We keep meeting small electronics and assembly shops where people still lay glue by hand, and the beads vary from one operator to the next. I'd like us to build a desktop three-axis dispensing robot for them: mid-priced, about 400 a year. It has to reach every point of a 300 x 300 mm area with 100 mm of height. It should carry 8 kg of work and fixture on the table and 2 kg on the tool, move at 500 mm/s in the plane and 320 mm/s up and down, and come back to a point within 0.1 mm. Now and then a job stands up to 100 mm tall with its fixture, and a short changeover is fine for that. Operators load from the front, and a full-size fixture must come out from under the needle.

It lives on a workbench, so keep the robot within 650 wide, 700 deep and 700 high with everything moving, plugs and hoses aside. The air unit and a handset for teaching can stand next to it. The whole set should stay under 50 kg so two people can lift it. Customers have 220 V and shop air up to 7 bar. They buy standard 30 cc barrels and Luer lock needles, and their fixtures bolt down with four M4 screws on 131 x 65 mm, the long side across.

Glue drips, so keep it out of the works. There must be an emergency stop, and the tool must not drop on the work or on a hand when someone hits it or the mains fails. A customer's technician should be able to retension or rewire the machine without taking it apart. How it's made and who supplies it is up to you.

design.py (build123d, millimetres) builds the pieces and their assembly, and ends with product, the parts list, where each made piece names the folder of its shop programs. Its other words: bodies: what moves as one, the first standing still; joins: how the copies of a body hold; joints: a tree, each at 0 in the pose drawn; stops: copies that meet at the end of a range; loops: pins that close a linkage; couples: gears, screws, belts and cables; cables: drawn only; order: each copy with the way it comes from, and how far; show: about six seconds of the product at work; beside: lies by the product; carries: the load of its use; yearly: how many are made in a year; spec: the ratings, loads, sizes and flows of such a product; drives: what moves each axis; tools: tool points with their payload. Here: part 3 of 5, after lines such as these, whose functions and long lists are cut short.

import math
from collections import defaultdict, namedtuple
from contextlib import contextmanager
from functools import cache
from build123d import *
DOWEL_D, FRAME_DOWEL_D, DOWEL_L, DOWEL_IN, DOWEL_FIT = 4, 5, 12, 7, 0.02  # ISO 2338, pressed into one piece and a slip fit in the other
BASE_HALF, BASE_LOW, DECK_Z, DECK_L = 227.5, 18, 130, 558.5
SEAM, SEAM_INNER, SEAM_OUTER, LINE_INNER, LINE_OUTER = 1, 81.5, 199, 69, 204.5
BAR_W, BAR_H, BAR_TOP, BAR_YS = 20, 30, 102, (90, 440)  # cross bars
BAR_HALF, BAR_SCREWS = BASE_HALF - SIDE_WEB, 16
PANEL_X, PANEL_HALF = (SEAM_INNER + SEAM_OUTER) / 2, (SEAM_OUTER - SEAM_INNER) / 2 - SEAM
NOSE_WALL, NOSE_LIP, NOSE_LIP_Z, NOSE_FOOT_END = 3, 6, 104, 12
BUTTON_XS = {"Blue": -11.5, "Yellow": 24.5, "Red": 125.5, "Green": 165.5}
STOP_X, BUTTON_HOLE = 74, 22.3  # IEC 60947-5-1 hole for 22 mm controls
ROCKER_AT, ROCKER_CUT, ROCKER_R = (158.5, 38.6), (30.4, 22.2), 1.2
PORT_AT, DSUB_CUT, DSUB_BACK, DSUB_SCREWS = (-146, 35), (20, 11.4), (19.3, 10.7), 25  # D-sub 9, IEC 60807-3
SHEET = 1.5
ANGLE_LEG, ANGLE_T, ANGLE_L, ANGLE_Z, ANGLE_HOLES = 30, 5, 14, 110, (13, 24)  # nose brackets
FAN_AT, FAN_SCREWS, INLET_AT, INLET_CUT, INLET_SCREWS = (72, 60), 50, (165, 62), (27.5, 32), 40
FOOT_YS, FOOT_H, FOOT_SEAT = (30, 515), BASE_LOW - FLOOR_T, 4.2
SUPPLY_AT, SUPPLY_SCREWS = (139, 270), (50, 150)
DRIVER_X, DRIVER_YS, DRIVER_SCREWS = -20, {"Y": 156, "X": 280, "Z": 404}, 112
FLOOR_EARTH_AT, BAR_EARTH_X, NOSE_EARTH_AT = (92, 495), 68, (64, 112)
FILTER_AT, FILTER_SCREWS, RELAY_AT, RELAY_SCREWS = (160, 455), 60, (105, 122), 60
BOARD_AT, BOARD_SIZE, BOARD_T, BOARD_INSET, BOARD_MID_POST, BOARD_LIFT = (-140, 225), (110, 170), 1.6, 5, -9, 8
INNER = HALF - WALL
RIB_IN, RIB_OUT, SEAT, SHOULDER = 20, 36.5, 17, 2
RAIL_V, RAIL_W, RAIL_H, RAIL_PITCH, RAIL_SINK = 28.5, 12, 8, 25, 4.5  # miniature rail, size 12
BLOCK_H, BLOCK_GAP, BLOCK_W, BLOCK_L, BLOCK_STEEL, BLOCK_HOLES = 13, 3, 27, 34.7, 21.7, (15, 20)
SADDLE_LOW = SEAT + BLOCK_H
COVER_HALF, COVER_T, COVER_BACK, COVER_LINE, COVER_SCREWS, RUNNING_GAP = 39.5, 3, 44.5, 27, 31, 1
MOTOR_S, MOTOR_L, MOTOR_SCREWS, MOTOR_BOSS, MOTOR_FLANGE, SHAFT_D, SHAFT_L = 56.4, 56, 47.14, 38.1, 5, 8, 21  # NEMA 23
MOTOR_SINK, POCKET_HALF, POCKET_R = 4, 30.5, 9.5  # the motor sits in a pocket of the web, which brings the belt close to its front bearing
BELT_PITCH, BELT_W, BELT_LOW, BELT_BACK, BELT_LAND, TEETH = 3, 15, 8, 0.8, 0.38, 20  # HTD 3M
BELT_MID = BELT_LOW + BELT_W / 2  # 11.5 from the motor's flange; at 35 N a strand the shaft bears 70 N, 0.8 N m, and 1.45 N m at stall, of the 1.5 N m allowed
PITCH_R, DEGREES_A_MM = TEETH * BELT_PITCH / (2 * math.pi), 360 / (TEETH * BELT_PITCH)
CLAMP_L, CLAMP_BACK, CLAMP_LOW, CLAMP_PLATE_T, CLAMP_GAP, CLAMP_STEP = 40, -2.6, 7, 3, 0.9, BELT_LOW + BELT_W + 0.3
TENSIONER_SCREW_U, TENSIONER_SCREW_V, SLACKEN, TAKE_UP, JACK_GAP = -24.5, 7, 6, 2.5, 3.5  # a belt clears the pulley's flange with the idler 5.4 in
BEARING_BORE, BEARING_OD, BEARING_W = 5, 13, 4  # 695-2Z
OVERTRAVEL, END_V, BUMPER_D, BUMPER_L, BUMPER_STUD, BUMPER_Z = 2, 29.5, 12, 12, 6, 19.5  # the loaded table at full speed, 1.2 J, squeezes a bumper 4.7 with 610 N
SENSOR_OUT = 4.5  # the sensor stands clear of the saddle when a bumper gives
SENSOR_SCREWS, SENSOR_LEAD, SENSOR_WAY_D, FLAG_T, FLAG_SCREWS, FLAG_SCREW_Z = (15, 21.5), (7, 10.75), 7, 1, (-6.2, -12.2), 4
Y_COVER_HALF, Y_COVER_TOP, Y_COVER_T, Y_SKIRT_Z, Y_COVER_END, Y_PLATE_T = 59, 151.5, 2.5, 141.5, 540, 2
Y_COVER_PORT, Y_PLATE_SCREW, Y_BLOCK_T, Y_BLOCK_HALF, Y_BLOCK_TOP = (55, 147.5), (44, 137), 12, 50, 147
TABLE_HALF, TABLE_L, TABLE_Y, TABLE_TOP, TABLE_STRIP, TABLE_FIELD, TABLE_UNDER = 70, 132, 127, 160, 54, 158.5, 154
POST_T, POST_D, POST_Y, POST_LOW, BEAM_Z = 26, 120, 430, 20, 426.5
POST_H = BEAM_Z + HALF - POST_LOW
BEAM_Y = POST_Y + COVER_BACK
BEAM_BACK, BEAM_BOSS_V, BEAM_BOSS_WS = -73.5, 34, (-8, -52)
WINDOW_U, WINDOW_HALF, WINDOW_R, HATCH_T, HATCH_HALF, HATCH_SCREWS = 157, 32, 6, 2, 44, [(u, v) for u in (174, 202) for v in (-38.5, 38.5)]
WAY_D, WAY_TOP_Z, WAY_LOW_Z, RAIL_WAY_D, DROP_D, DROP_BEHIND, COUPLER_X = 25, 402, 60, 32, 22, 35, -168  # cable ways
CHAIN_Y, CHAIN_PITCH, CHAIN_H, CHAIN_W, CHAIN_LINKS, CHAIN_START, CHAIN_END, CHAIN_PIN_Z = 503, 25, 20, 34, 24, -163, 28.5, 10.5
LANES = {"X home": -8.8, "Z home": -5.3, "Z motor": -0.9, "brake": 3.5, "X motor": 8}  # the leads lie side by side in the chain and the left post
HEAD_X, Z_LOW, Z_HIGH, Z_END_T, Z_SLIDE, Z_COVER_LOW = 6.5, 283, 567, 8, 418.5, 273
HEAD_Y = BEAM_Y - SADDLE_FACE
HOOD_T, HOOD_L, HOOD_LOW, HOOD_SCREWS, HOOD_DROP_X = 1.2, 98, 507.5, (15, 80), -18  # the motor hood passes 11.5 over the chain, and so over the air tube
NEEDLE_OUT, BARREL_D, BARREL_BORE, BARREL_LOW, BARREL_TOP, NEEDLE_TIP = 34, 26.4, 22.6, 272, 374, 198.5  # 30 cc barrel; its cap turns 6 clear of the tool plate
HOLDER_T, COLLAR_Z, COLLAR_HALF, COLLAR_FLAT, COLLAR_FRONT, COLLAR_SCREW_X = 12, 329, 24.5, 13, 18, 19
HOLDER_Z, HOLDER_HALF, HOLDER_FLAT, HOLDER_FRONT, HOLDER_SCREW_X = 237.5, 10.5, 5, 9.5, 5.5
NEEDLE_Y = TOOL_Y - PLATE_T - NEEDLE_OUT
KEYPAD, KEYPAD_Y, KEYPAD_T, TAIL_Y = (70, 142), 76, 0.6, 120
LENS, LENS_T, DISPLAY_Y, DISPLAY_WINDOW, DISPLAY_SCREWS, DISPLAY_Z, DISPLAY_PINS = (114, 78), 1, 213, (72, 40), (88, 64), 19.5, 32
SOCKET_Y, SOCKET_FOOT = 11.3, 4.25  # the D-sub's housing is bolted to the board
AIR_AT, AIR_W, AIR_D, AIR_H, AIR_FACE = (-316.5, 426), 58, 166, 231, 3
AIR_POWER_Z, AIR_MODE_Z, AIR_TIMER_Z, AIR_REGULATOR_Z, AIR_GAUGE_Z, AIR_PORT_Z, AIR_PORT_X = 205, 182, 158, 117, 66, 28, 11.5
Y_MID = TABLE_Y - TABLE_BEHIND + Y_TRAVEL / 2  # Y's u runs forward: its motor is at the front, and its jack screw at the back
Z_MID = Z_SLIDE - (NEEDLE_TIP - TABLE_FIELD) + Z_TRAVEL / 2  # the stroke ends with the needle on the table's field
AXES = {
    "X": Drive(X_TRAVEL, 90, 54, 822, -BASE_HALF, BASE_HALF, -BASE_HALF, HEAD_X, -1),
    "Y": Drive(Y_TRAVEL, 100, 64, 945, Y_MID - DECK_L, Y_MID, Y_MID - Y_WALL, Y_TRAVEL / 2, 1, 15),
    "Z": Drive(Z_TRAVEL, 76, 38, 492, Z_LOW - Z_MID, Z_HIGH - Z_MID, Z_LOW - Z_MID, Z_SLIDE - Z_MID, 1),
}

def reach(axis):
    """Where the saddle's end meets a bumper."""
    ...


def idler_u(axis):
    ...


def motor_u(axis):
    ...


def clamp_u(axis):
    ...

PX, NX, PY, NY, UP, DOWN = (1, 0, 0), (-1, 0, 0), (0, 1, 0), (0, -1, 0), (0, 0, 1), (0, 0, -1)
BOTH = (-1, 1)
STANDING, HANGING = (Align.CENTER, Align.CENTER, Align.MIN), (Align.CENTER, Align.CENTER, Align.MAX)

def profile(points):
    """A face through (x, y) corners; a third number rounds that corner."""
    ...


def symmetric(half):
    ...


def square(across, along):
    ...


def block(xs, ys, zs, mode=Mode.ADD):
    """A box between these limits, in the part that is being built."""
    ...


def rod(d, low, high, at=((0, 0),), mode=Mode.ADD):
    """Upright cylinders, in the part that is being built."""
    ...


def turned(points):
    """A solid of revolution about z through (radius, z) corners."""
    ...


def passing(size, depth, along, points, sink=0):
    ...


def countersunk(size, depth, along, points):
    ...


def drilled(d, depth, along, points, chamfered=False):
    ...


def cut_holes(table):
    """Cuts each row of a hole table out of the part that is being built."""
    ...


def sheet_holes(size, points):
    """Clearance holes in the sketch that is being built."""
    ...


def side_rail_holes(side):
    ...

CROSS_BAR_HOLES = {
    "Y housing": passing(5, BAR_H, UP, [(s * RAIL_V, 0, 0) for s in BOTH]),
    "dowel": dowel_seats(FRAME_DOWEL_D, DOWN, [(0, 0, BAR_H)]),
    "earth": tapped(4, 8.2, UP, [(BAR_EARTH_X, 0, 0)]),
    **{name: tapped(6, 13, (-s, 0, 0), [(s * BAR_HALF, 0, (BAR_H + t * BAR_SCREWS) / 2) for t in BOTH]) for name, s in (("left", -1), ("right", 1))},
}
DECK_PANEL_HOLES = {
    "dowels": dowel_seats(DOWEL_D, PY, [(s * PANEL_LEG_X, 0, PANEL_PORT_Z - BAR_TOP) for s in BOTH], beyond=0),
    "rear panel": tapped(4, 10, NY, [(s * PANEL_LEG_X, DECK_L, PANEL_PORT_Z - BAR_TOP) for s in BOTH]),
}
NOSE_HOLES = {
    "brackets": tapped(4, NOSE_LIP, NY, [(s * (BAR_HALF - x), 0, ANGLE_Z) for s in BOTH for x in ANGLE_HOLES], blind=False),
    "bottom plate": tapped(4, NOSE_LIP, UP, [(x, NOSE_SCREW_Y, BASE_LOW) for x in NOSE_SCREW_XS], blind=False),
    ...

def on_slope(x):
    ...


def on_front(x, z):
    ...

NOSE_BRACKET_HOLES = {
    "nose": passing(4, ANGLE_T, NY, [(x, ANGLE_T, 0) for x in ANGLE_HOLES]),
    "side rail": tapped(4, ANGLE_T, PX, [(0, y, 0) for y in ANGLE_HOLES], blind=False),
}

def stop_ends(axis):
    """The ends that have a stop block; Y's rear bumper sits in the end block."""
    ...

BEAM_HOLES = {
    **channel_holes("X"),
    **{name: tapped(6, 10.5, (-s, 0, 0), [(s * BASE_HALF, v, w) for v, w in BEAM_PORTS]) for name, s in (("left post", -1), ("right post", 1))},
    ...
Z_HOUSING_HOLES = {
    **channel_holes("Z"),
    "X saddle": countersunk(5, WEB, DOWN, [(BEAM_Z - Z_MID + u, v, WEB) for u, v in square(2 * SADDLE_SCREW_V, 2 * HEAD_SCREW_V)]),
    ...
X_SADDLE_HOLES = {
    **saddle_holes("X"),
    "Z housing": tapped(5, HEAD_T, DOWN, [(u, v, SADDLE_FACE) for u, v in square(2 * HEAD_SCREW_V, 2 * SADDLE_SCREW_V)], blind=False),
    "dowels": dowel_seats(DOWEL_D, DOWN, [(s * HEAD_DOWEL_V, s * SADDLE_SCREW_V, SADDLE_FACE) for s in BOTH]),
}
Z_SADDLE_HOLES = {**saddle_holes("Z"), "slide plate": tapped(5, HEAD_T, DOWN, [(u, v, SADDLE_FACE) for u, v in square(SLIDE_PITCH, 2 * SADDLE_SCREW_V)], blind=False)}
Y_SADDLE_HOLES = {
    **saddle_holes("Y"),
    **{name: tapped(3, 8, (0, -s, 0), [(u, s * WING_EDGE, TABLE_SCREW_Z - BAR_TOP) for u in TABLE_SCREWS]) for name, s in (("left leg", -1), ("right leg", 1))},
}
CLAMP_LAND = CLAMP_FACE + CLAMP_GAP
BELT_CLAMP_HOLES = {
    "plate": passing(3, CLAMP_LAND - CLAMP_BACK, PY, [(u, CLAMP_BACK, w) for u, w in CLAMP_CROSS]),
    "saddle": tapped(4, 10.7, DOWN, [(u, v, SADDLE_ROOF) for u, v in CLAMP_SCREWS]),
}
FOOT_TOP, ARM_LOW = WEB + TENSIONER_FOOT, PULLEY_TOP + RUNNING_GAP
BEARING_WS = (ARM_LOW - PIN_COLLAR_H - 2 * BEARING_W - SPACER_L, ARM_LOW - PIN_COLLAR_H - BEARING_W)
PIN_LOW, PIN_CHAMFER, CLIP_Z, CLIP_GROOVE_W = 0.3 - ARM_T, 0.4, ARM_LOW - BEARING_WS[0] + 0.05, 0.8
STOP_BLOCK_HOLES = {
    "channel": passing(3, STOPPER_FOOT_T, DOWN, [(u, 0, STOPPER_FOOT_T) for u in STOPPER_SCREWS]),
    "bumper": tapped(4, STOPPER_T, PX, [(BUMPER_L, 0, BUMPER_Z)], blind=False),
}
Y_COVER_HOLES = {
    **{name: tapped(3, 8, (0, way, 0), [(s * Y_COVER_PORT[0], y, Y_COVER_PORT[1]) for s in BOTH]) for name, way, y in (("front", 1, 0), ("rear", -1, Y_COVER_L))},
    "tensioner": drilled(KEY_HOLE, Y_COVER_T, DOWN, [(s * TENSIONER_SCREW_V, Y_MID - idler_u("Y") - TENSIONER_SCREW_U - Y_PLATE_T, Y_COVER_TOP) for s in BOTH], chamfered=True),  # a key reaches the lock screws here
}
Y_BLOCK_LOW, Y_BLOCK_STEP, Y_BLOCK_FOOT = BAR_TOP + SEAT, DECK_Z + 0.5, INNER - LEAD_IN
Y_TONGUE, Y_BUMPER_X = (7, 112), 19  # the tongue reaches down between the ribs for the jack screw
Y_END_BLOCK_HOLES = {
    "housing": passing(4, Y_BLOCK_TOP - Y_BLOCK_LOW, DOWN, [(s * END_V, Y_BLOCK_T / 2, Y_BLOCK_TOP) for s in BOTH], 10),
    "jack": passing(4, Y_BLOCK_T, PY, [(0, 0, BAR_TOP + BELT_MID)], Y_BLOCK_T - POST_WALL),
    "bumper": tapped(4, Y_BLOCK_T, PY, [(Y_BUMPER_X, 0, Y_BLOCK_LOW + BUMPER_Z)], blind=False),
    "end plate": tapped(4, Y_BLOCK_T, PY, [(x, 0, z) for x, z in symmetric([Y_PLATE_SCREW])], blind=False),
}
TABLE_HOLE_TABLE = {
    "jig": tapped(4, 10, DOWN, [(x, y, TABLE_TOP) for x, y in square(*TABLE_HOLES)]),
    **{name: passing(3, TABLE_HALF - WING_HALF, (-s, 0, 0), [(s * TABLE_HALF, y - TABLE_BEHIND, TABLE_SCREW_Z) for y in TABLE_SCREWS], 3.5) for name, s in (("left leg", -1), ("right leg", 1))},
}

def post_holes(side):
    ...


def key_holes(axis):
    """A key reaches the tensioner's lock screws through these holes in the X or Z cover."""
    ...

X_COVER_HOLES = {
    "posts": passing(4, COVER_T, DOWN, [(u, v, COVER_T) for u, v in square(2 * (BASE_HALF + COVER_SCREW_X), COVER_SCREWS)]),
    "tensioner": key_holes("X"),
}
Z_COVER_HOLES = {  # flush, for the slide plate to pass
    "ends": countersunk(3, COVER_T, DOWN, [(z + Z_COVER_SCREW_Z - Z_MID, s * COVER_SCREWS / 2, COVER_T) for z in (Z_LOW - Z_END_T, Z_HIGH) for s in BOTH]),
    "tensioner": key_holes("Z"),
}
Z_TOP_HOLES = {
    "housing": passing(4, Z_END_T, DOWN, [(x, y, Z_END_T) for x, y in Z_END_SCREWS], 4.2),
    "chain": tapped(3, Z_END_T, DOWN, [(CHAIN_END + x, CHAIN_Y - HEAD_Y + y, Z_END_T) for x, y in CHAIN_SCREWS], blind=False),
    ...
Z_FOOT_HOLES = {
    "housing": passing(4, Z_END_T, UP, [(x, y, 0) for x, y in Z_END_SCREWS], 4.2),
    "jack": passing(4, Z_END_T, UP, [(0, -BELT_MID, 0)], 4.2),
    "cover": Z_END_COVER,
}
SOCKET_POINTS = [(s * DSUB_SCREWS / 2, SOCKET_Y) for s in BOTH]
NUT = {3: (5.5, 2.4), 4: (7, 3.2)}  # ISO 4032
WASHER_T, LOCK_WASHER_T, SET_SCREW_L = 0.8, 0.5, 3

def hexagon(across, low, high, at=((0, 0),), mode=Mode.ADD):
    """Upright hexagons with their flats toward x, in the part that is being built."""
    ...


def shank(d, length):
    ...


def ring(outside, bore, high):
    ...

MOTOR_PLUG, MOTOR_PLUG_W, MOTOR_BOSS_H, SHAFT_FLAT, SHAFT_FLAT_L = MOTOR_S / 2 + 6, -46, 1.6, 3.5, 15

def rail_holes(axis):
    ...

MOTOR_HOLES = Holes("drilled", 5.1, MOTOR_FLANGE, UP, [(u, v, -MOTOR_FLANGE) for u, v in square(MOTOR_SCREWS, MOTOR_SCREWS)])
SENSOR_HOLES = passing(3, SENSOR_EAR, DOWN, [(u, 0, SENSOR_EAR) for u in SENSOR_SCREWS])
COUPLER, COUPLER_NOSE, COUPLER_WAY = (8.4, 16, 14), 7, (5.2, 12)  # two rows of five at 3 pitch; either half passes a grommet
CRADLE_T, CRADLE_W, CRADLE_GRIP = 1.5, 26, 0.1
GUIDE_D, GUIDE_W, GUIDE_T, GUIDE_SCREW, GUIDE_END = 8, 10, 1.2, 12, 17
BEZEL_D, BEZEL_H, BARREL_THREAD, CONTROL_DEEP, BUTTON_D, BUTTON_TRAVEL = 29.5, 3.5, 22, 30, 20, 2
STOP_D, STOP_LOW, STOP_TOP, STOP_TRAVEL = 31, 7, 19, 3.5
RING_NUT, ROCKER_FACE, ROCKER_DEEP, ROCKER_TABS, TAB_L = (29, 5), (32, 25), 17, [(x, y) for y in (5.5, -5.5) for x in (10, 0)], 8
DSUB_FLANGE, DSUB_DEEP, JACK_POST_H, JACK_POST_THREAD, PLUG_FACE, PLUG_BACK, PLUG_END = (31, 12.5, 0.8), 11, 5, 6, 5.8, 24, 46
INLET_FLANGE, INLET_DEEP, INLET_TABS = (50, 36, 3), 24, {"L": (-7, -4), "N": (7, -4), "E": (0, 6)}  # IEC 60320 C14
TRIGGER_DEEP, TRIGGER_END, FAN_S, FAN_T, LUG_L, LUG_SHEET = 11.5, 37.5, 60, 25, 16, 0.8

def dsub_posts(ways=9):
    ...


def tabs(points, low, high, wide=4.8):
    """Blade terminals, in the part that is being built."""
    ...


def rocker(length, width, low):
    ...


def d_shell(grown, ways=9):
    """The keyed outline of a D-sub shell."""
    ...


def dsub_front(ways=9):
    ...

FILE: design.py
def make_pendant_socket():
    """Right-angle D-sub with its posts; its housing stands on the board and has two holes for screws."""
    with BuildPart() as part:
        add(dsub_front())
        block((-DSUB_FLANGE[0] / 2, DSUB_FLANGE[0] / 2), (-DSUB_FLANGE[1] / 2, DSUB_FLANGE[1] / 2), (-5, 0))
        block((-DSUB_FLANGE[0] / 2, DSUB_FLANGE[0] / 2), (-DSUB_FLANGE[1] / 2, SOCKET_FOOT - DSUB_FLANGE[1] / 2), (-16, -5))
        cut_holes({"screws": drilled(3.2, SOCKET_FOOT, PY, [(x, -DSUB_FLANGE[1] / 2, -y) for x, y in SOCKET_POINTS])})
        hexagon(4.8, DSUB_FLANGE[2], PLUG_FACE, dsub_posts())
        rod(3, DSUB_FLANGE[2] + 1, PLUG_FACE, dsub_posts(), Mode.SUBTRACT)
    return part.part


def make_dsub_plug():
    with BuildPart() as part:
        with BuildSketch(Plane.XY.offset(PLUG_FACE)):
            RectangleRounded(33, 15.5, 2.5)
        extrude(amount=PLUG_BACK - PLUG_FACE)
        with BuildSketch(Plane.XY.offset(PLUG_BACK)):
            RectangleRounded(17, 14, 3)
        extrude(amount=9, taper=10)
        add(turned([(0, PLUG_BACK), (5.2, PLUG_BACK), (5.2, PLUG_BACK + 12), (4.2, PLUG_END), (0, PLUG_END)]))
        extrude(Pos(0, 0, 1) * d_shell(0.6), amount=PLUG_FACE - 1, dir=UP)
        extrude(d_shell(0.1), amount=PLUG_FACE + 1, dir=UP, mode=Mode.SUBTRACT)
        rod(3.3, PLUG_FACE, PLUG_BACK, dsub_posts(), Mode.SUBTRACT)
    return part.part


PLUG_SCREW_L = PLUG_BACK - PLUG_FACE + 3


def make_plug_screw():
    with BuildPart() as part:
        add(turned([*shank(3, PLUG_SCREW_L), (1.5, 0), (3.1, 0), (3.1, 12, 1), (0, 12)]))
        with Locations((0, 0, 5)), PolarLocations(3.3, 10):
            Cylinder(0.55, 7, align=STANDING, mode=Mode.SUBTRACT)
    return part.part


FERRITE_D, FERRITE_L, LEAD_D = 22, 38, 6.5


def make_ferrite():
    r, end = FERRITE_D / 2, FERRITE_L / 2
    return turned([(LEAD_D / 2, -end), (r, -end, 4), (r, end, 4), (LEAD_D / 2, end)])


INLET_HOLES = countersunk(3, INLET_FLANGE[2], DOWN, [(s * INLET_SCREWS / 2, 0, INLET_FLANGE[2]) for s in BOTH])


def make_inlet():
    with BuildPart() as part:
        with BuildSketch():
            RectangleRounded(*INLET_FLANGE[:2], 6)
        extrude(amount=INLET_FLANGE[2])
        cut_holes({"screws": INLET_HOLES})
        with BuildSketch():
            RectangleRounded(INLET_CUT[0] - 0.3, INLET_CUT[1] - 0.3, 2)
        extrude(amount=-INLET_DEEP)
        with BuildSketch(Plane.XY.offset(INLET_FLANGE[2])):
            add(profile(symmetric([(12.2, -3, 2), (12.2, 8.5), (7, 13.5)])))
        extrude(amount=-17, mode=Mode.SUBTRACT)
        with BuildSketch(Plane.XY.offset(INLET_FLANGE[2])):  # the fuse's drawer
            with Locations((0, -10)):
                Rectangle(24, 9)
        extrude(amount=0.8)
        tabs([(-7, 3), (7, 3), (0, 7)], INLET_FLANGE[2] - 17, 0)
        tabs(INLET_TABS.values(), -INLET_DEEP - TAB_L, -INLET_DEEP)
    return part.part


def make_trigger_socket():
    return turned([(0, -TRIGGER_DEEP), (3, -TRIGGER_DEEP), (3, -8), (6, -8), (6, -SHEET - 2), (7.5, -SHEET - 2), (7.5, -SHEET), (6, -SHEET), (6, 8), (0, 8)])


def make_trigger_nut():
    with BuildPart() as part:
        hexagon(14, 0, 2)
        rod(12, 0, 2, mode=Mode.SUBTRACT)
    return part.part


def make_trigger_plug():
    return turned([(6, 3.5), (7.5, 3.5), (7.5, 11.5), (5.8, 12.5), (5.8, 28.5), (3.8, 31.5), (3.8, TRIGGER_END), (0, TRIGGER_END), (0, 8), (6, 8)])


def make_earth_lug():
    with BuildPart() as part:
        add(ring(8, 4.3, LUG_SHEET))
        block((3, 9), (-2, 2), (0, LUG_SHEET))
        with Locations(Location((8, 0, 2), (0, 90, 0))):
            Cylinder(2, LUG_L - 8, align=STANDING)
    return part.part


def make_fan_frame():
    with BuildPart() as part:
        with BuildSketch():
            RectangleRounded(FAN_S, FAN_S, 4)
            Circle(FAN_S / 2 - 1.5, mode=Mode.SUBTRACT)
            sheet_holes(4, square(FAN_SCREWS, FAN_SCREWS))
        extrude(amount=FAN_T)
        with BuildSketch():
            Circle(13)
            Rectangle(FAN_S - 2, 3)
            Rectangle(3, FAN_S - 2)
        extrude(amount=3)
    return part.part


def make_fan_rotor():
    with BuildPart() as part:
        rod(25, 3, FAN_T - 1)
        with PolarLocations(19, 7), Locations(Location((0, 0, 14), (50, 0, 0))):
            Box(15, 17, 0.9)
    return part.part


# ======================================================================== bought electrics, standing on z = 0
SUPPLY_SIZE, SUPPLY_THREAD, EAR_T = (115, 215, 30), 4, 2
SUPPLY_TERMINALS = {name: (9.5 * k - 49.75, -99, 20) for k, name in enumerate(["+1", "+2", "+3", "-1", "-2", "-3", "E", "N", "L"])}
DRIVER_SIZE, DRIVER_PLUG_X, DRIVER_PLUG_YS, DRIVER_PLUG_TOP, TERMINAL_PITCH = (75.5, 118, 34), -43, (-28, 18), 20, 5.08
FILTER_SIZE, FILTER_TABS, FILTER_BUSH, RELAY_SIZE, RELAY_PITCH = (46, 54, 30), 14, 3, (48, 35, 36), (12, 10)
RELAY_TABS = [(RELAY_PITCH[0] * i, RELAY_PITCH[1] * j) for i in (-1, 0, 1) for j in (-1, 0, 1) if (i, j) != (0, -1)]


def ears(points):
    return passing(4, EAR_T, DOWN, [(x, y, EAR_T) for x, y in points])


DRIVER_EARS = ears([(0, s * DRIVER_SCREWS / 2) for s in BOTH])
FILTER_EARS, RELAY_EARS = (ears([(s * apart / 2, 0) for s in BOTH]) for apart in (FILTER_SCREWS, RELAY_SCREWS))


def make_power_supply():
    width, length, high = SUPPLY_SIZE
    with BuildPart() as part:
        Box(*SUPPLY_SIZE, align=STANDING)
        block((-width / 2, width / 2 - 1.5), (-length / 2, 16 - length / 2), (8, high), Mode.SUBTRACT)
        with Locations((0, 8, high)), GridLocations(50, 14, 2, 12):
            Box(40, 4, 2, mode=Mode.SUBTRACT)
        rod(4, 0, SUPPLY_THREAD, square(*SUPPLY_SCREWS), Mode.SUBTRACT)
    return part.part


def make_supply_terminals():
    with BuildPart() as part:
        for x, y, top in SUPPLY_TERMINALS.values():
            block((x - 4.75, x + 4.75), (y - 6, y + 6), (8, top - 2))
            rod(7, top - 2, top, [(x, y)])
    return part.part


def make_driver():
    width, length, high = DRIVER_SIZE
    with BuildPart() as part:
        Box(width, length, EAR_T, align=STANDING)
        Box(width, DRIVER_SCREWS - 10, high, align=STANDING)
        with Locations((width / 2, 0, high / 2 + 1)), GridLocations(1, 8, 1, 11):
            Box(24, 4, high - 2, mode=Mode.SUBTRACT)
        cut_holes({"ears": DRIVER_EARS})
    return part.part


def make_driver_plug():
    with BuildPart() as part:
        block((-5, -DRIVER_PLUG_X - DRIVER_SIZE[0] / 2), (-3 * TERMINAL_PITCH, 3 * TERMINAL_PITCH), (6, DRIVER_PLUG_TOP))
        cut_holes({"screws": drilled(3.4, 1.5, PX, [(-5, (k - 2.5) * TERMINAL_PITCH, 14) for k in range(6)])})
    return part.part


def flanged_case(size, holes):
    with BuildPart() as part:
        with BuildSketch():
            RectangleRounded(*size[:2], 3)
        extrude(amount=size[2])
        with BuildSketch():
            SlotCenterToCenter(2 * holes.points[1][0], 12)
        extrude(amount=EAR_T)
        cut_holes({"ears": holes})
    return part.part


def make_mains_filter():
    return flanged_case(FILTER_SIZE, FILTER_EARS)


def make_filter_terminals():
    """An insulating bush with two tabs, on each end of the filter."""
    with BuildPart() as part:
        Box(FILTER_TABS + 12, 12, FILTER_BUSH, align=STANDING)
        tabs([(s * FILTER_TABS / 2, 0) for s in BOTH], FILTER_BUSH, FILTER_BUSH + TAB_L)
    return part.part


def make_relay():
    with BuildPart() as part:
        add(flanged_case(RELAY_SIZE, RELAY_EARS))
        tabs(RELAY_TABS, RELAY_SIZE[2], RELAY_SIZE[2] + TAB_L)
    return part.part


CAPACITOR_D, CAPACITOR_H, CAPACITOR_POINTS = 25, 30, [(x, 35) for x in (-34, -7, 20)]  # the Z driver's reservoir, on the motion board


def make_capacitor():
    return turned([(0, 0), (CAPACITOR_D / 2, 0), (CAPACITOR_D / 2, CAPACITOR_H, 1), (0, CAPACITOR_H)])


def make_standoff():
    with BuildPart() as part:
        hexagon(5.5, 0, BOARD_LIFT)
        rod(3, 0, BOARD_LIFT, mode=Mode.SUBTRACT)
    return part.part


def make_foot():
    return turned([(2.75, 0), (15, 0), (12.5, -FOOT_H, 2), (5.5, -FOOT_H), (5.5, -FOOT_SEAT), (2.75, -FOOT_SEAT)])


# ---- In the pendant
KEY_PITCH, KEY_SIZE, KEY_GRID, KEY_FIRST = (13.2, 14.5), (11, 11), (5, 7), -62
WIDE_KEYS = [(3, 0), (0, 4)]  # column and row of the keys that take two places
SOFT_KEYS = [(-23.5, 62, 17), (23.5, 62, 17), (0, 58, 13), (0, 48, 13), (0, 38, 13), (-17, 48, 13), (17, 48, 13), (-23.5, 37.5, 17), (23.5, 37.5, 17)]


def make_keypad():
    with BuildPart() as part:
        with BuildSketch():
            RectangleRounded(*KEYPAD, 2)
        extrude(amount=KEYPAD_T)
        with BuildSketch(Plane.XY.offset(KEYPAD_T)):
            for column, row in ((c, r) for c in range(KEY_GRID[0]) for r in range(KEY_GRID[1]) if (c - 1, r) not in WIDE_KEYS):
                more = KEY_PITCH[0] if (column, row) in WIDE_KEYS else 0
                with Locations(((column - KEY_GRID[0] // 2) * KEY_PITCH[0] + more / 2, KEY_FIRST + row * KEY_PITCH[1])):
                    RectangleRounded(KEY_SIZE[0] + more, KEY_SIZE[1], 1.2)
            for x, y, length in SOFT_KEYS:
                with Locations((x, y)):
                    SlotOverall(length, 6.5)
        extrude(amount=0.6)
    return part.part


def make_display():
    with BuildPart() as part:
        with BuildSketch():
            Rectangle(93, 70)
            with Locations(*square(*DISPLAY_SCREWS)):
                Circle(1.3, mode=Mode.SUBTRACT)
        extrude(amount=BOARD_T)
        block((-39, 39), (-25.5, 25.5), (BOARD_T, 9.8))
        block((-25.4, 25.4), (DISPLAY_PINS - 1.3, DISPLAY_PINS + 1.3), (-4, 0))  # 20 pins at 2.54
    return part.part


# ======================================================================== syringe, about the needle's axis; z from the bench
LUER_D, LUER_CONE, LUER_TAPER, LUER_THREAD, LUER_PITCH, LUER_GRIP, LUER_COLLAR = 4.3, 6.5, 0.06, 7.8, 2.5, 5, 9.8  # ISO 80369-7 Luer lock, two starts
LUER_SEAT, LUER_LOW, LUER_HEX_H, BARREL_NECK, HUB_TIP = 262, 227.5, 6.5, 266, 211
LUER_TIP = LUER_D - LUER_TAPER * LUER_CONE
PISTON_Z, PISTON_H, FLANGE_D, FLANGE_T, CAP_TOP, CAP_STEM, FITTING_TOP, O_RING_Z = 328, 10, 43, 2, 380.5, 389, 397.5, 368.5
BARREL_INSIDE = [(1, BARREL_NECK + 1), (BARREL_BORE / 2, BARREL_LOW + 1)]


def make_barrel():
    """The thread in its collar draws the cone into the adapter."""
    r, tip, root, rim = BARREL_D / 2, LUER_SEAT - LUER_CONE, LUER_SEAT + 1, LUER_SEAT - LUER_GRIP
    with BuildPart() as part:
        add(turned([(1, tip), (LUER_TIP / 2, tip), (LUER_D / 2, LUER_SEAT), (LUER_D / 2, root), (LUER_THREAD / 2, root), (LUER_THREAD / 2, rim), (LUER_COLLAR / 2, rim),
                    (LUER_COLLAR / 2, BARREL_NECK), (r, BARREL_LOW - 2, 3), (r, BARREL_TOP), (BARREL_BORE / 2, BARREL_TOP), *BARREL_INSIDE[::-1]]))
        with BuildSketch(Plane.XY.offset(BARREL_TOP)):
            Circle(FLANGE_D / 2)
            Rectangle(FLANGE_D, BARREL_D + 0.6, mode=Mode.INTERSECT)
            Circle(BARREL_BORE / 2, mode=Mode.SUBTRACT)
        extrude(amount=-FLANGE_T)
    return part.part


def make_adhesive():
    return turned([(0, BARREL_INSIDE[0][1]), *BARREL_INSIDE, (BARREL_BORE / 2, PISTON_Z), (0, PISTON_Z)])


def make_piston():
    r, top = BARREL_BORE / 2 + 0.02, PISTON_Z + PISTON_H
    return turned([(0, PISTON_Z), (r, PISTON_Z), (r, PISTON_Z + 1.5), (r - 0.6, PISTON_Z + 2.5), (r - 0.6, top - 2), (r, top), (r - 1.4, top), (r - 1.8, PISTON_Z + 1.5), (0, PISTON_Z + 1.5)])


def make_barrel_cap():
    """A quarter turn hooks it under the barrel's ears."""
    plug, groove, ear = BARREL_BORE / 2 - 0.15, 9.55, FLANGE_D / 2 + 0.3
    with BuildPart() as part:
        with BuildSketch(Plane.XY.offset(BARREL_TOP)):
            add(profile([(27, -6.5, 3), (27, 6.5, 3), (0, 13.5, 30), (-27, 6.5, 3), (-27, -6.5, 3), (0, -13.5, 30)]))
        extrude(amount=CAP_TOP - BARREL_TOP)
        chamfer(part.faces().sort_by(Axis.Z)[-1].edges(), 1.5)
        for s in BOTH:
            under = BARREL_TOP - FLANGE_T
            extrude(Plane.XZ * profile([(s * x, z) for x, z in ((ear, BARREL_TOP), (26.5, BARREL_TOP), (25.5, under - 3.5), (17, under - 3.5), (17, under), (ear, under))]), amount=4.5, both=True)
        add(turned([(1.5, O_RING_Z - 3), (plug - 0.5, O_RING_Z - 3), (plug, O_RING_Z - 1.4), (groove, O_RING_Z - 1.4), (groove, O_RING_Z + 1.4), (plug, O_RING_Z + 1.4),
                    (plug, CAP_TOP - 2), (6, CAP_TOP + 1), (4, CAP_TOP + 3), (4, CAP_STEM), (1.5, CAP_STEM)]))
        rod(3, O_RING_Z - 3, CAP_STEM, mode=Mode.SUBTRACT)
    return part.part


def make_o_ring():
    with BuildPart() as part:
        Torus((19 + 2) / 2, 2 / 2)
    return part.part


def make_tube_fitting():
    return turned([(1.5, CAP_STEM), (4, CAP_STEM), (4, FITTING_TOP - 2), (2.8, FITTING_TOP), (1.5, FITTING_TOP)])


def luer_socket(mouth):
    """The corners of a female cone, from its mouth down."""
    return [(LUER_D / 2, mouth), (LUER_TIP / 2, mouth - LUER_CONE), (LUER_TIP / 2, mouth - LUER_CONE - 1)]


def make_luer_adapter():
    seat, tip = HOLDER_Z + HOLDER_T, LUER_LOW - LUER_CONE
    with BuildPart() as part:
        hexagon(10, seat, seat + LUER_HEX_H)
        rod(6, seat, seat + LUER_HEX_H, mode=Mode.SUBTRACT)
        add(turned([(1, tip), (LUER_TIP / 2, tip), (LUER_D / 2, LUER_LOW), (LUER_D / 2, LUER_LOW + 1), (3, LUER_LOW + 1), (3, seat), (LUER_THREAD / 2, seat), (LUER_THREAD / 2, LUER_SEAT),
                    *luer_socket(LUER_SEAT), (1, LUER_SEAT - LUER_CONE - 1)]))
    return part.part

def make_luer_nut():
    """It holds the adapter in the holder, and its skirt takes the needle's thread."""
    with BuildPart() as part:
        hexagon(10, HOLDER_Z - LUER_HEX_H, HOLDER_Z)
        rod(LUER_COLLAR, LUER_LOW - LUER_GRIP, HOLDER_Z - LUER_HEX_H)
        rod(LUER_THREAD, LUER_LOW - LUER_GRIP, LUER_LOW + 1, mode=Mode.SUBTRACT)
        rod(6, LUER_LOW + 1, HOLDER_Z, mode=Mode.SUBTRACT)
    return part.part


def make_needle():
    return turned([(0.42, NEEDLE_TIP), (0.64, NEEDLE_TIP), (0.64, HUB_TIP), (1.6, HUB_TIP), (3.1, LUER_LOW - 9), (3.1, LUER_LOW - LUER_GRIP), (LUER_THREAD / 2, LUER_LOW - LUER_GRIP),
                   (LUER_THREAD / 2, LUER_LOW), *luer_socket(LUER_LOW), (0.42, HUB_TIP + 2)])


# ======================================================================== air controller: origin under the middle of its front edge
AIR_BODY, AIR_CAP_T, AIR_SWITCH, AIR_GAUGE_D, AIR_OUTLET_L, AIR_TRIGGER_Z = 53, 4, (27, 13), 46, 14, 60


def on_controller(x, z):
    return Location((x, AIR_FACE, z), (90, 0, 0))


def make_controller_case():
    with BuildPart() as part:
        with BuildSketch():
            with Locations((0, AIR_D / 2)):
                RectangleRounded(AIR_BODY, AIR_D - 2 * AIR_FACE, 2)
        extrude(amount=AIR_H)
        with BuildSketch(Plane.XY, Plane.XY.offset(AIR_H - AIR_CAP_T)):
            with Locations((0, AIR_D / 2)):
                RectangleRounded(AIR_W, AIR_D, 2)
        extrude(amount=AIR_CAP_T)
        block((3 - AIR_W / 2, AIR_W / 2 - 3), (4, AIR_D - 4), (AIR_H - 1, AIR_H), Mode.SUBTRACT)
        with Locations(*[Plane(origin=(-AIR_BODY / 2, y, z), z_dir=NX) for y in (18, AIR_D - 18) for z in (AIR_PORT_Z, AIR_POWER_Z)]):  # its feet for lying flat
            Cone(10, 9, 6, align=STANDING)
        with Locations(on_controller(0, AIR_POWER_Z), on_controller(0, AIR_MODE_Z)):
            Box(*AIR_SWITCH, 1.6, align=STANDING)
        with Locations(on_controller(0, AIR_TIMER_Z)), PolarLocations(13, 11, -60, 330):  # the timer's scale
            Box(3.5, 0.9, 0.8, mode=Mode.SUBTRACT)
        with Locations(Plane(origin=(0, AIR_D - AIR_FACE, AIR_TRIGGER_Z), z_dir=PY), Plane(origin=(0, AIR_D - AIR_FACE, AIR_PORT_Z), z_dir=PY)):  # trigger socket and air inlet
            Cylinder(7, 12, align=STANDING)
        with Locations((0, AIR_D - AIR_FACE, AIR_POWER_Z - 15)):  # mains inlet
            Box(20, 28, 27, mode=Mode.SUBTRACT)
    return part.part


def make_controller_rocker():
    return rocker(21, 9, 1.6)


def fluted(part_outline, r, low, high, count):
    with BuildPart() as part:
        add(turned(part_outline))
        with Locations((0, 0, low)), PolarLocations(r + 0.4, count):
            Cylinder(1, high - low, align=STANDING, mode=Mode.SUBTRACT)
    return part.part


def make_timer_knob():
    return fluted([(0, 0), (9, 0), (9, 2), (7, 3), (7, 15, 1), (5, 15), (5, 15.6), (0, 15.6)], 7, 4, 15, 12)


def make_regulator_knob():
    return fluted([(0, 0), (17, 0), (17, 7, 1), (14, 7), (14, 32, 2), (0, 32)], 14, 9, 32, 18)


def make_gauge_bezel():
    r = AIR_GAUGE_D / 2
    return turned([(r - 3.5, 0), (r, 0), (r, 6, 2), (r - 3.5, 6)])


def make_gauge_dial():
    r = AIR_GAUGE_D / 2 - 3.5
    with BuildPart() as part:
        rod(2 * r, 0, 3)
        with Locations((0, 0, 3)), PolarLocations(r - 3, 21, -45, 283.5):
            Box(3.2, 0.5, 0.6, mode=Mode.SUBTRACT)
    return part.part


def make_gauge_pointer():
    with BuildPart() as part:
        with BuildSketch(Plane.XY.offset(3)):
            add(profile([(-9, -1.4), (15, -0.3), (15, 0.3), (-9, 1.4)]))
            Circle(2.2)
        extrude(amount=0.8)
    return part.part


def make_air_outlet():
    with BuildPart() as part:
        add(turned([(2, 0), (9, 0), (9, 1.5), (5.5, 1.5), (5.5, AIR_OUTLET_L, 1), (2, AIR_OUTLET_L)]))
        hexagon(14, 1.5, 6)
        rod(4, 0, 6, mode=Mode.SUBTRACT)
    return part.part


def make_vacuum_adjuster():
    with BuildPart() as part:
        hexagon(14, 0, 5)
        add(fluted([(0, 5), (3, 5), (3, 10), (5.5, 10), (5.5, 17, 0.8), (0, 17)], 5.5, 10, 17, 12))
    return part.part


# ======================================================================== where each copy stands, in the order of assembly
# Set screws, bumpers, and the screws of the motors, guides, belt clamps, tensioners and fan go in with medium thread locker.
PLACES, BODIES, JOINS, SCREWS_USED = defaultdict(list), defaultdict(list), [], {}
ORDER = [[]]  # a group that is being built aside has its steps on top
HERE, FACING = Location(), Location(Plane.XZ)
FRAMES = {  # u, v, w of each axis
    "X": Location(Plane((0, BEAM_Y, BEAM_Z), PX, NY)),
    "Y": Location(Plane((0, Y_MID, BAR_TOP), NY, UP)),
    "Z": Location(Plane((HEAD_X, HEAD_Y, Z_MID), UP, NY)),
}
LINKS = {"X": ("frame", "head"), "Y": ("frame", "table"), "Z": ("head", "slide")}  # each axis's fixed and moving body
STANDARDS = {"Cap screw": "ISO4762", "Button screw": "ISO7380", "Countersunk screw": "ISO10642"}
CAP, BUTTON, SUNK = STANDARDS


def point(place, at=(0, 0, 0)):
    return [round(c, 3) for c in (place * Pos(*at)).position]


def way(place, direction=UP):
    return [round(c, 5) + 0.0 for c in (place * Pos(*direction)).position - place.position]


def copy(name, place=HERE, body="frame"):
    PLACES[name].append(place)
    BODIES[body].append(f"{name}-{len(PLACES[name])}")
    return BODIES[body][-1]


def put(copies, source=None, travel=None, **how):
    """One step of the order: the copies come from this direction, over this distance."""
    copies = [copies] if isinstance(copies, str) else copies
    ORDER[-1].append({"put": copies, **({"from": list(source), "travel": travel} if source else {}), **how})
    return copies[0]


@contextmanager
def aside(name, source=None, travel=None, **how):
    ORDER.append([])
    yield
    steps = ORDER.pop()
    ORDER[-1].append({"group": name, "steps": steps})
    put(f"@{name}", source, travel, **how)


def screws(kind, size, length, place, row, body="frame", raised=0):
    """A screw in each hole of this row of the piece that stands at place."""
    name = f"{kind} M{size}x{length}"
    SCREWS_USED[name] = f"{STANDARDS[kind]} M{size}x{length}"
    seats = [place * Location(Plane(p, z_dir=-Vector(row.along))) * Pos(0, 0, raised - row.sink) for p in row.points]
    return put([copy(name, seat, body) for seat in seats], way(seats[0]), length + row.sink + 2)


def dowels(holder, place, row, body="frame"):
    """A dowel, pressed into each seat of this row."""
    for p in row.points:
        seat = place * Location(Plane(p, z_dir=-Vector(row.along))) * Pos(0, 0, -DOWEL_IN)
        JOINS.append([put(copy("Dowel" if round(row.d) == DOWEL_D else "Frame dowel", seat, body), way(seat), 10), holder, "press"])


def grommets(place, row, body="frame"):
    seats = [place * Location(Plane(p, z_dir=row.along)) for p in row.points]
    put([copy(f"Grommet {row.d}x{row.depth}", seat, body) for seat in seats], way(seats[0], DOWN), row.depth + 5)


def fit_cover_plugs(holder, place, row, body="frame"):
    """A plug, pressed into each key hole of a cover."""
    for p in row.points:
        seat = place * Location(Plane(p, z_dir=-Vector(row.along)))
        JOINS.append([put(copy("Cover plug", seat, body), way(seat), 8), holder, "press"])


def on_face(points, z, along=DOWN):
    """The screw holes of a sheet piece, on its face at z."""
    return drilled(0, 0, along, [(x, y, z) for x, y in points])


def fit_guides(axis):
    """The carriages are run on from the rails' ends."""
    drive, frame, (fixed, moving) = AXES[axis], FRAMES[axis], LINKS[axis]
    rails = [frame * Pos(0, s * RAIL_V, SEAT) for s in BOTH]
    put([copy(f"{axis} rail", rail, fixed) for rail in rails], way(frame), 30)
    for rail in rails:
        screws(CAP, 3, 10, rail, rail_holes(axis), fixed)
    for u in (drive.pose + drive.spread / 2, drive.pose - drive.spread / 2):
        put([copy("Carriage", rail * Pos(u, 0, 0), moving) for rail in rails], way(frame, NX), u - drive.start + BLOCK_L)


def fit_motor(axis):
    frame, fixed, rotor = FRAMES[axis], LINKS[axis][0], f"{axis} rotor"
    motor = frame * Location((motor_u(axis), 0, MOTOR_SINK), (0, 0, 90 if axis == "X" else 0))
    hub = frame * Location((motor_u(axis), 0, 0), (0, 0, wheel_phase(axis)))
    name, brake = ("Z motor", ("Z brake", "Z brake plug")) if axis == "Z" else ("Motor", ())
    parts = [copy(name, motor, fixed), copy(f"{name} shaft", hub * Pos(0, 0, MOTOR_SINK), rotor), *(copy(part, motor, fixed) for part in (f"{name} plug", *brake))]
    put(parts, way(frame, DOWN), 100)
    screws(CAP, 4, 12, motor, MOTOR_HOLES, fixed)
    with aside(f"{axis} pulley", way(frame), 35):
        pulley = put(copy("Pulley", hub, rotor))
        for out, tip in ((PX, SHAFT_FLAT), (PY, SHAFT_D / 2)):
            put(copy("Set screw", hub * Location(Plane((0, 0, BELT_MID), z_dir=out)) * Pos(0, 0, tip + SET_SCREW_L), rotor), way(hub, out), 8)
    return parts[:2], pulley


def wheel_phase(axis):
    """Turns a wheel so that its grooves meet the belt's teeth."""
    return 90 - (BELT_PITCH / 2 - motor_u(axis) + clamp_u(axis)) % BELT_PITCH * DEGREES_A_MM


def fit_belt(axis):
    """The clamp is closed on the belt at the bench; then the slack loop is laid round the motor's pulley, while there is no idler yet."""
    frame, (fixed, moving) = FRAMES[axis], LINKS[axis]
    place = frame * Pos(clamp_u(axis), 0, 0)
    with aside(f"{axis} belt with its clamp", way(frame), 45):
        clamp = put(copy("Belt clamp", place, moving))
        belt = put(copy(f"{axis} belt", frame, fixed), way(frame, DOWN), 20)
        screws(CAP, 3, 16, place, BELT_CLAMP_HOLES["plate"], moving)
        put(copy("Clamp plate", place * Pos(0, CLAMP_LAND + CLAMP_PLATE_T, 0) * FACING, moving), way(frame, PY), 10)
    return clamp, belt


def fit_idler(axis):
    """The idler is dipped into the belt's slack loop, and the tensioner drawn back to its screws."""
    frame, fixed, turning = FRAMES[axis], LINKS[axis][0], f"{axis} idler"
    place, out, below = frame * Pos(idler_u(axis), 0, 0), way(frame), way(frame, DOWN)
    pin = place * Location((0, 0, ARM_LOW), (0, 180, 0))
    with aside(f"{axis} tensioner", out, 35):
        JOINS.append([put(copy("Tensioner", place, fixed)), put(copy("Idler pin", pin, fixed), below, 28), "press"])
        with aside(turning, below, 25):
            idler = put(copy("Idler", place * Rot(0, 0, wheel_phase(axis)), turning))
            for w, source in zip(BEARING_WS, (DOWN, UP)):
                if source == UP:
                    put(copy("Bearing spacer", place * Pos(0, 0, BEARING_WS[0] + BEARING_W), fixed), out, 20)
                rings = [copy("Bearing outer ring", place * Pos(0, 0, w), turning), copy("Bearing inner ring", place * Pos(0, 0, w), fixed)]
                JOINS.append([put(rings, way(frame, source), 8), idler, "press"])
        put(copy("E-clip", pin * Pos(0, 0, CLIP_Z), fixed), way(pin, NX), 12)
    slots = on_face([(TENSIONER_SCREW_U, s * TENSIONER_SCREW_V) for s in BOTH], FOOT_TOP)
    put([copy("Washer", place * Pos(*p), fixed) for p in slots.points], out, 20)
    screws(CAP, 4, 20, place, slots, fixed, WASHER_T)
    return idler


def fit_saddle(axis, holes):
    """The saddle with its flag; its reference edge is pushed against the master rail's carriages before their screws are tightened."""
    drive, frame, moving = AXES[axis], FRAMES[axis], LINKS[axis][1]
    place, out, home = frame * Pos(drive.pose, 0, 0), way(frame), Rot(0, 0, 0 if drive.home > 0 else 180)
    with aside(f"{axis} saddle", out, 45):
        put(copy(f"{axis} saddle", place, moving))
        flag = place * home * Pos(drive.saddle / 2, END_V, SADDLE_LOW)
        put(copy("Home flag", flag, moving), way(flag, PX), 10)
        screws(BUTTON, 3, 6, place, holes["flag"], moving, FLAG_T)
    screws(SUNK, 4, 16, place, holes["belt clamp"], moving)
    for row in ("inner carriage screws", "outer carriage screws"):
        screws(CAP, 3, 10, place, holes[row], moving)


def fit_end_stops(axis):
    frame, fixed, bumpers = FRAMES[axis], LINKS[axis][0], []
    for end in stop_ends(axis):
        place = frame * Rot(0, 0, 90 - 90 * end) * Pos(reach(axis), -END_V, SEAT)
        put(copy("Stop block", place, fixed), way(frame), 30)
        screws(CAP, 3, 10, place, STOP_BLOCK_HOLES["channel"], fixed)
        bumpers.append(put(copy("Bumper", place * Location(Plane((BUMPER_L, 0, BUMPER_Z), z_dir=NX)), fixed), way(place, NX), 10))
    put([copy(part, sensor_place(axis), fixed) for part in ("Home sensor", "Sensor plug")], way(frame), 30)
    screws(CAP, 3, 6, sensor_place(axis), SENSOR_HOLES, fixed)
    return bumpers


def sensor_place(axis):
    return FRAMES[axis] * Rot(0, 0, 0 if AXES[axis].home > 0 else 180) * Pos(reach(axis) + SENSOR_OUT, END_V, SEAT)


Train = namedtuple("Train", "motor pulley clamp belt idler bumpers")
TRAINS = {}


def fit_drive(axis, holes):
    TRAINS[axis] = Train(*fit_motor(axis), *fit_belt(axis), fit_idler(axis), fit_end_stops(axis))
    fit_saddle(axis, holes)


def fit_y_unit():
    with aside("Y unit", UP, 70):
        put(copy("Y housing", FRAMES["Y"]))
        fit_guides("Y")
        fit_drive("Y", Y_SADDLE_HOLES)
        blocks = [Pos(0, Y_PLATE_T, 0), Location((0, Y_COVER_END - Y_PLATE_T, 0), (0, 0, 180))]
        put(copy("Y end block", blocks[0]), UP, 25)
        with aside("rear end block", UP, 25):
            put(copy("Y end block", blocks[1]))
            TRAINS["Y"].bumpers.insert(0, put(copy("Bumper", blocks[1] * Location(Plane((Y_BUMPER_X, Y_BLOCK_T, Y_BLOCK_LOW + BUMPER_Z), z_dir=PY))), NY, 10))
        for place in blocks:
            screws(CAP, 4, 25, place, Y_END_BLOCK_HOLES["housing"])
        screws(CAP, 4, 20, blocks[1], Y_END_BLOCK_HOLES["jack"])
        put(copy("Y cover", Pos(0, Y_PLATE_T, 0)), UP, 20)
        for place in blocks:
            plate_place = place * FACING
            put(copy("Y end plate", plate_place), way(plate_place), 10)
            screws(BUTTON, 4, 8, plate_place, on_face(symmetric([Y_PLATE_SCREW]), Y_PLATE_T))
            screws(BUTTON, 3, 8, plate_place, on_face(symmetric([Y_COVER_PORT]), Y_PLATE_T))
        fit_cover_plugs("Y cover-1", Pos(0, Y_PLATE_T, 0), Y_COVER_HOLES["tensioner"])
        table = Pos(0, TABLE_Y, 0)
        put(copy("Table", table, "table"), UP, 30)
        for leg in ("left leg", "right leg"):
            screws(CAP, 3, 10, table, TABLE_HOLE_TABLE[leg], "table")


SIDES = {-1: "Left", 1: "Right"}
LUG_ENDS = {}


def fit_lugs(place, lugs):
    """Ring lugs, each turned to its own side, on an earth point; gives the place above them."""
    for name, turn in lugs.items():
        put(copy("Earth lug", place * Rot(0, 0, turn)), way(place), 15)
        LUG_ENDS[name] = point(place * Rot(0, 0, turn), (LUG_L, 0, 2))
        place *= Pos(0, 0, LUG_SHEET)
    return place


def fit_lock_washer(place):
    put(copy("Earth lock washer", place), way(place), 20)
    return place * Pos(0, 0, LOCK_WASHER_T)


def fit_earth_screw(place, name):
    """The washer's teeth bite into bare metal under the lug."""
    screws(CAP, 4, 8, fit_lugs(fit_lock_washer(place), {name: 0}), on_face([(0, 0)], 0))


def fit_earth_stud(place, wall, *layers):
    """A stud through a sheet, locked by its own nut; each layer of lugs has a further washer and nut."""
    put(copy("Earth stud", place * Location((0, 0, -wall), (180, 0, 0))), way(place, DOWN), 20)
    for lugs in ({}, *layers):
        place = fit_lock_washer(fit_lugs(place, lugs))
        put(copy("Nut M4", place), way(place), 20)
        place *= Pos(0, 0, NUT[4][1])


def fit_base_frame():
    bars = [Pos(0, y, BAR_TOP - BAR_H) for y in BAR_YS]
    for s, side in SIDES.items():
        rail = Pos(s * BASE_HALF, 0, BASE_LOW)
        dowels(put(copy(f"{side} side rail", rail), (s, 0, 0), 30), rail, side_rail_holes(s)["dowels"])
        if s < 0:
            for bar in bars:
                dowels(put(copy("Cross bar", bar), PX, 30), bar, CROSS_BAR_HOLES["dowel"])
        screws(SUNK, 6, 20, rail, side_rail_holes(s)["bars"])
    fit_y_unit()
    for bar in bars:
        screws(CAP, 5, 40, bar, CROSS_BAR_HOLES["Y housing"])
    fit_earth_screw(bars[1] * Location(Plane((BAR_EARTH_X, 0, 0), PY, DOWN)), "frame")


def fit_deck():
    """The electrics are wired through the two open bays, which the panels then close."""
    for s, side in SIDES.items():
        place = Pos(s * PANEL_X, 0, BAR_TOP)
        with aside(f"{side.lower()} deck panel", path=[[0, DOWEL_L - DOWEL_IN + 2, 0], [0, 0, 40]]):
            panel = put(copy("Deck panel", place))
            dowels(panel, place, DECK_PANEL_HOLES["dowels"])
            for t in BOTH:
                JOINS.append([put(copy("Seam strip", place * Pos(t * (PANEL_HALF + SEAM / 2), 0, 0)), (t, 0, 0), 10), panel, "glue"])


def fit_dsub(name, ways, place, nuts_at=None):
    put(copy(name, place), way(place), 15)
    put([copy("Jack post", place * Pos(x, y, DSUB_FLANGE[2])) for x, y in dsub_posts(ways)], way(place), 10)
    if nuts_at:
        put([copy("Nut M3", place * Pos(x, y, nuts_at - NUT[3][1])) for x, y in dsub_posts(ways)], way(place, DOWN), 15)


CONTROLS = {**{colour: (x, "Button", f"{colour} button cap", BUTTON_TRAVEL) for colour, x in BUTTON_XS.items()}, "stop": (STOP_X, "Stop", "Stop head", STOP_TRAVEL)}
CONTROL_PARTS = {}


def fit_nose():
    with aside("nose", NY, 40):
        nose = put(copy("Nose"))
        for name, (x, kind, cap, _) in CONTROLS.items():
            place = on_slope(x)
            CONTROL_PARTS[name] = [copy(cap, place, f"{name.lower()} button"), copy(f"{kind} body", place)]
            put(CONTROL_PARTS[name], way(place), CONTROL_DEEP + 5)
            put(copy(f"{kind} nut", place * Pos(0, 0, -NOSE_WALL - RING_NUT[1])), path=[way(place, (0, 0, -CONTROL_DEEP)), [0, 40, 0]])
        JOINS.append([put([copy(part, on_front(*ROCKER_AT)) for part in ("Rocker body", "Rocker")], NY, 40), nose, "snap"])
        fit_dsub("D-sub socket", 9, on_front(*PORT_AT))
        fit_earth_screw(Location(Plane(NOSE_HOLES["earth"].points[0], DOWN, PY)), "nose")
        for s in BOTH:
            bracket = Location((s * BAR_HALF, 0, ANGLE_Z), (0, 90 + 90 * s, 0))
            put(copy("Nose bracket", bracket), PY, 10)
            screws(CAP, 4, 10, bracket, NOSE_BRACKET_HOLES["nose"])
            cap = Pos(s * (BASE_HALF + SHEET / 2) - SHEET / 2, 0, 0) * Location(Plane.YZ)
            put(copy("Nose cap", cap), (s, 0, 0), 10)
            screws(BUTTON, 3, 8, HERE, NOSE_HOLES[f"{SIDES[s].lower()} cap"], raised=SHEET)
    for s in BOTH:
        screws(SUNK, 4, 14, Pos(s * BASE_HALF, 0, BASE_LOW), side_rail_holes(s)["nose"])


POSTS = {s: Pos(s * BASE_HALF, POST_Y, POST_LOW) for s in BOTH}


def fit_post_cap(s, row, z, source):
    put(copy("Post cap", POSTS[s] * Location((s * POST_T / 2, POST_D / 2, z), (0, 0, 90 - 90 * s))), source, 10)
    screws(BUTTON, 3, 8, POSTS[s], post_holes(s)[row], raised=SHEET)


def fit_bridge():
    """Two dowels in each of the four joints square the bridge, and bear each piece until its screws are in."""
    for s, side in SIDES.items():
        with aside(f"{side.lower()} post", (s, 0, 0), 30):
            put(copy(f"{side} post", POSTS[s]))
            if s < 0:
                grommets(POSTS[s], post_holes(s)["cables"])
            else:
                fit_post_cap(s, "top cap", POST_H, UP)
            fit_post_cap(s, "bottom cap", -SHEET, DOWN)
        screws(CAP, 6, 14, POSTS[s], post_holes(s)["base"])
        if s < 0:
            with aside("X unit", PX, 40):
                beam = put(copy("Beam", FRAMES["X"]))
                for row in ("left dowels", "right dowels"):
                    dowels(beam, FRAMES["X"], BEAM_HOLES[row])
                grommets(FRAMES["X"], BEAM_HOLES["cables"])
                fit_guides("X")
                fit_drive("X", X_SADDLE_HOLES)
                dowels("X saddle-1", FRAMES["X"] * Pos(HEAD_X, 0, 0), X_SADDLE_HOLES["dowels"], "head")
        screws(CAP, 6, 14, POSTS[s], post_holes(s)["beam"])
    screws(CAP, 4, 20, POSTS[-1], post_holes(-1)["jack"])
    fit_cover("X", BUTTON, 4, 10, X_COVER_HOLES["posts"])


DROP_X, COUPLER_Z = CHAIN_START - DROP_BEHIND, BEAM_Z - INNER + CRADLE_T + COUPLER[0] / 2


def close_bridge():
    """The post's leads are let down from the left window, with the post's top open, and the chain's are plugged to them; two screws of that hatch take the air tube's guides."""
    coupler, window = Location(Plane((COUPLER_X, CHAIN_Y + LANES["Z motor"], COUPLER_Z), UP, PX)), [[0, 0, 30], [-20, 0, 0], [0, 70, 0]]
    clip = put(copy("Harness clip", coupler), path=window)
    JOINS.extend([[clip, "Beam-1", "glue"], [put([copy(part, coupler) for part in ("Harness socket", "Harness plug")], path=window), clip, "clamp"]])
    fit_post_cap(-1, "top cap", POST_H, UP)
    back = FRAMES["X"] * Pos(0, 0, BEAM_BACK - HATCH_T)
    put([copy("Motor hatch", back * Rot(0, 0, turn)) for turn in (0, 180)], PY, 10)
    high, low = [(-u, -v) for u, v in (HATCH_SCREWS[0], HATCH_SCREWS[-1])]
    screws(BUTTON, 4, 8, back, on_face([(u, v) for u, v, _ in BEAM_HOLES["hatches"].points if (u, v) not in (low, high)], 0, UP))
    seats = [back * Location(Plane(p, (low[1] - high[1], high[0] - low[0], 0), DOWN)) for p in (low, high)]
    put([copy("Tube guide", seat * Pos(-GUIDE_SCREW, 0, 0)) for seat in seats], PY, 10)
    put([copy("Washer", seat * Pos(0, 0, 2 * GUIDE_T)) for seat in seats], PY, 15)
    screws(CAP, 4, 12, back, on_face((low, high), 0, UP), raised=2 * GUIDE_T + WASHER_T)


def fit_cover(axis, kind, size, length, row):
    place = FRAMES[axis] * Pos(0, 0, COVER_BACK)
    put(copy(f"{axis} cover", place, LINKS[axis][0]), NY, 15)
    screws(kind, size, length, place, row, LINKS[axis][0])
    fit_cover_plugs(f"{axis} cover-1", place, key_holes(axis), LINKS[axis][0])


def fit_head():
    put(copy("Z housing", FRAMES["Z"], "head"), NY, 20)
    screws(SUNK, 5, 16, FRAMES["Z"], Z_HOUSING_HOLES["X saddle"], "head")
    fit_guides("Z")
    fit_drive("Z", Z_SADDLE_HOLES)
    foot, top = Pos(HEAD_X, HEAD_Y, Z_LOW - Z_END_T), Pos(HEAD_X, HEAD_Y, Z_HIGH)
    for name, place, holes, source in (("Z foot", foot, Z_FOOT_HOLES, DOWN), ("Z top", top, Z_TOP_HOLES, UP)):
        put(copy(name, place, "head"), source, 15)
        screws(CAP, 4, 12, place, holes["housing"], "head")
    screws(CAP, 4, 20, foot, Z_FOOT_HOLES["jack"], "head")
    grommets(top, Z_TOP_HOLES["cables"], "head")
    put(copy("Motor hood", Pos(HEAD_X, HEAD_Y, HOOD_LOW), "head"), PY, HOOD_L + 5)
    for row in ("hood, left", "hood, right"):
        screws(BUTTON, 3, 8, top, Z_TOP_HOLES[row], "head", HOOD_T)
    fit_cover("Z", SUNK, 3, 8, Z_COVER_HOLES["ends"])


NEEDLE = Pos(HEAD_X, NEEDLE_Y, 0)
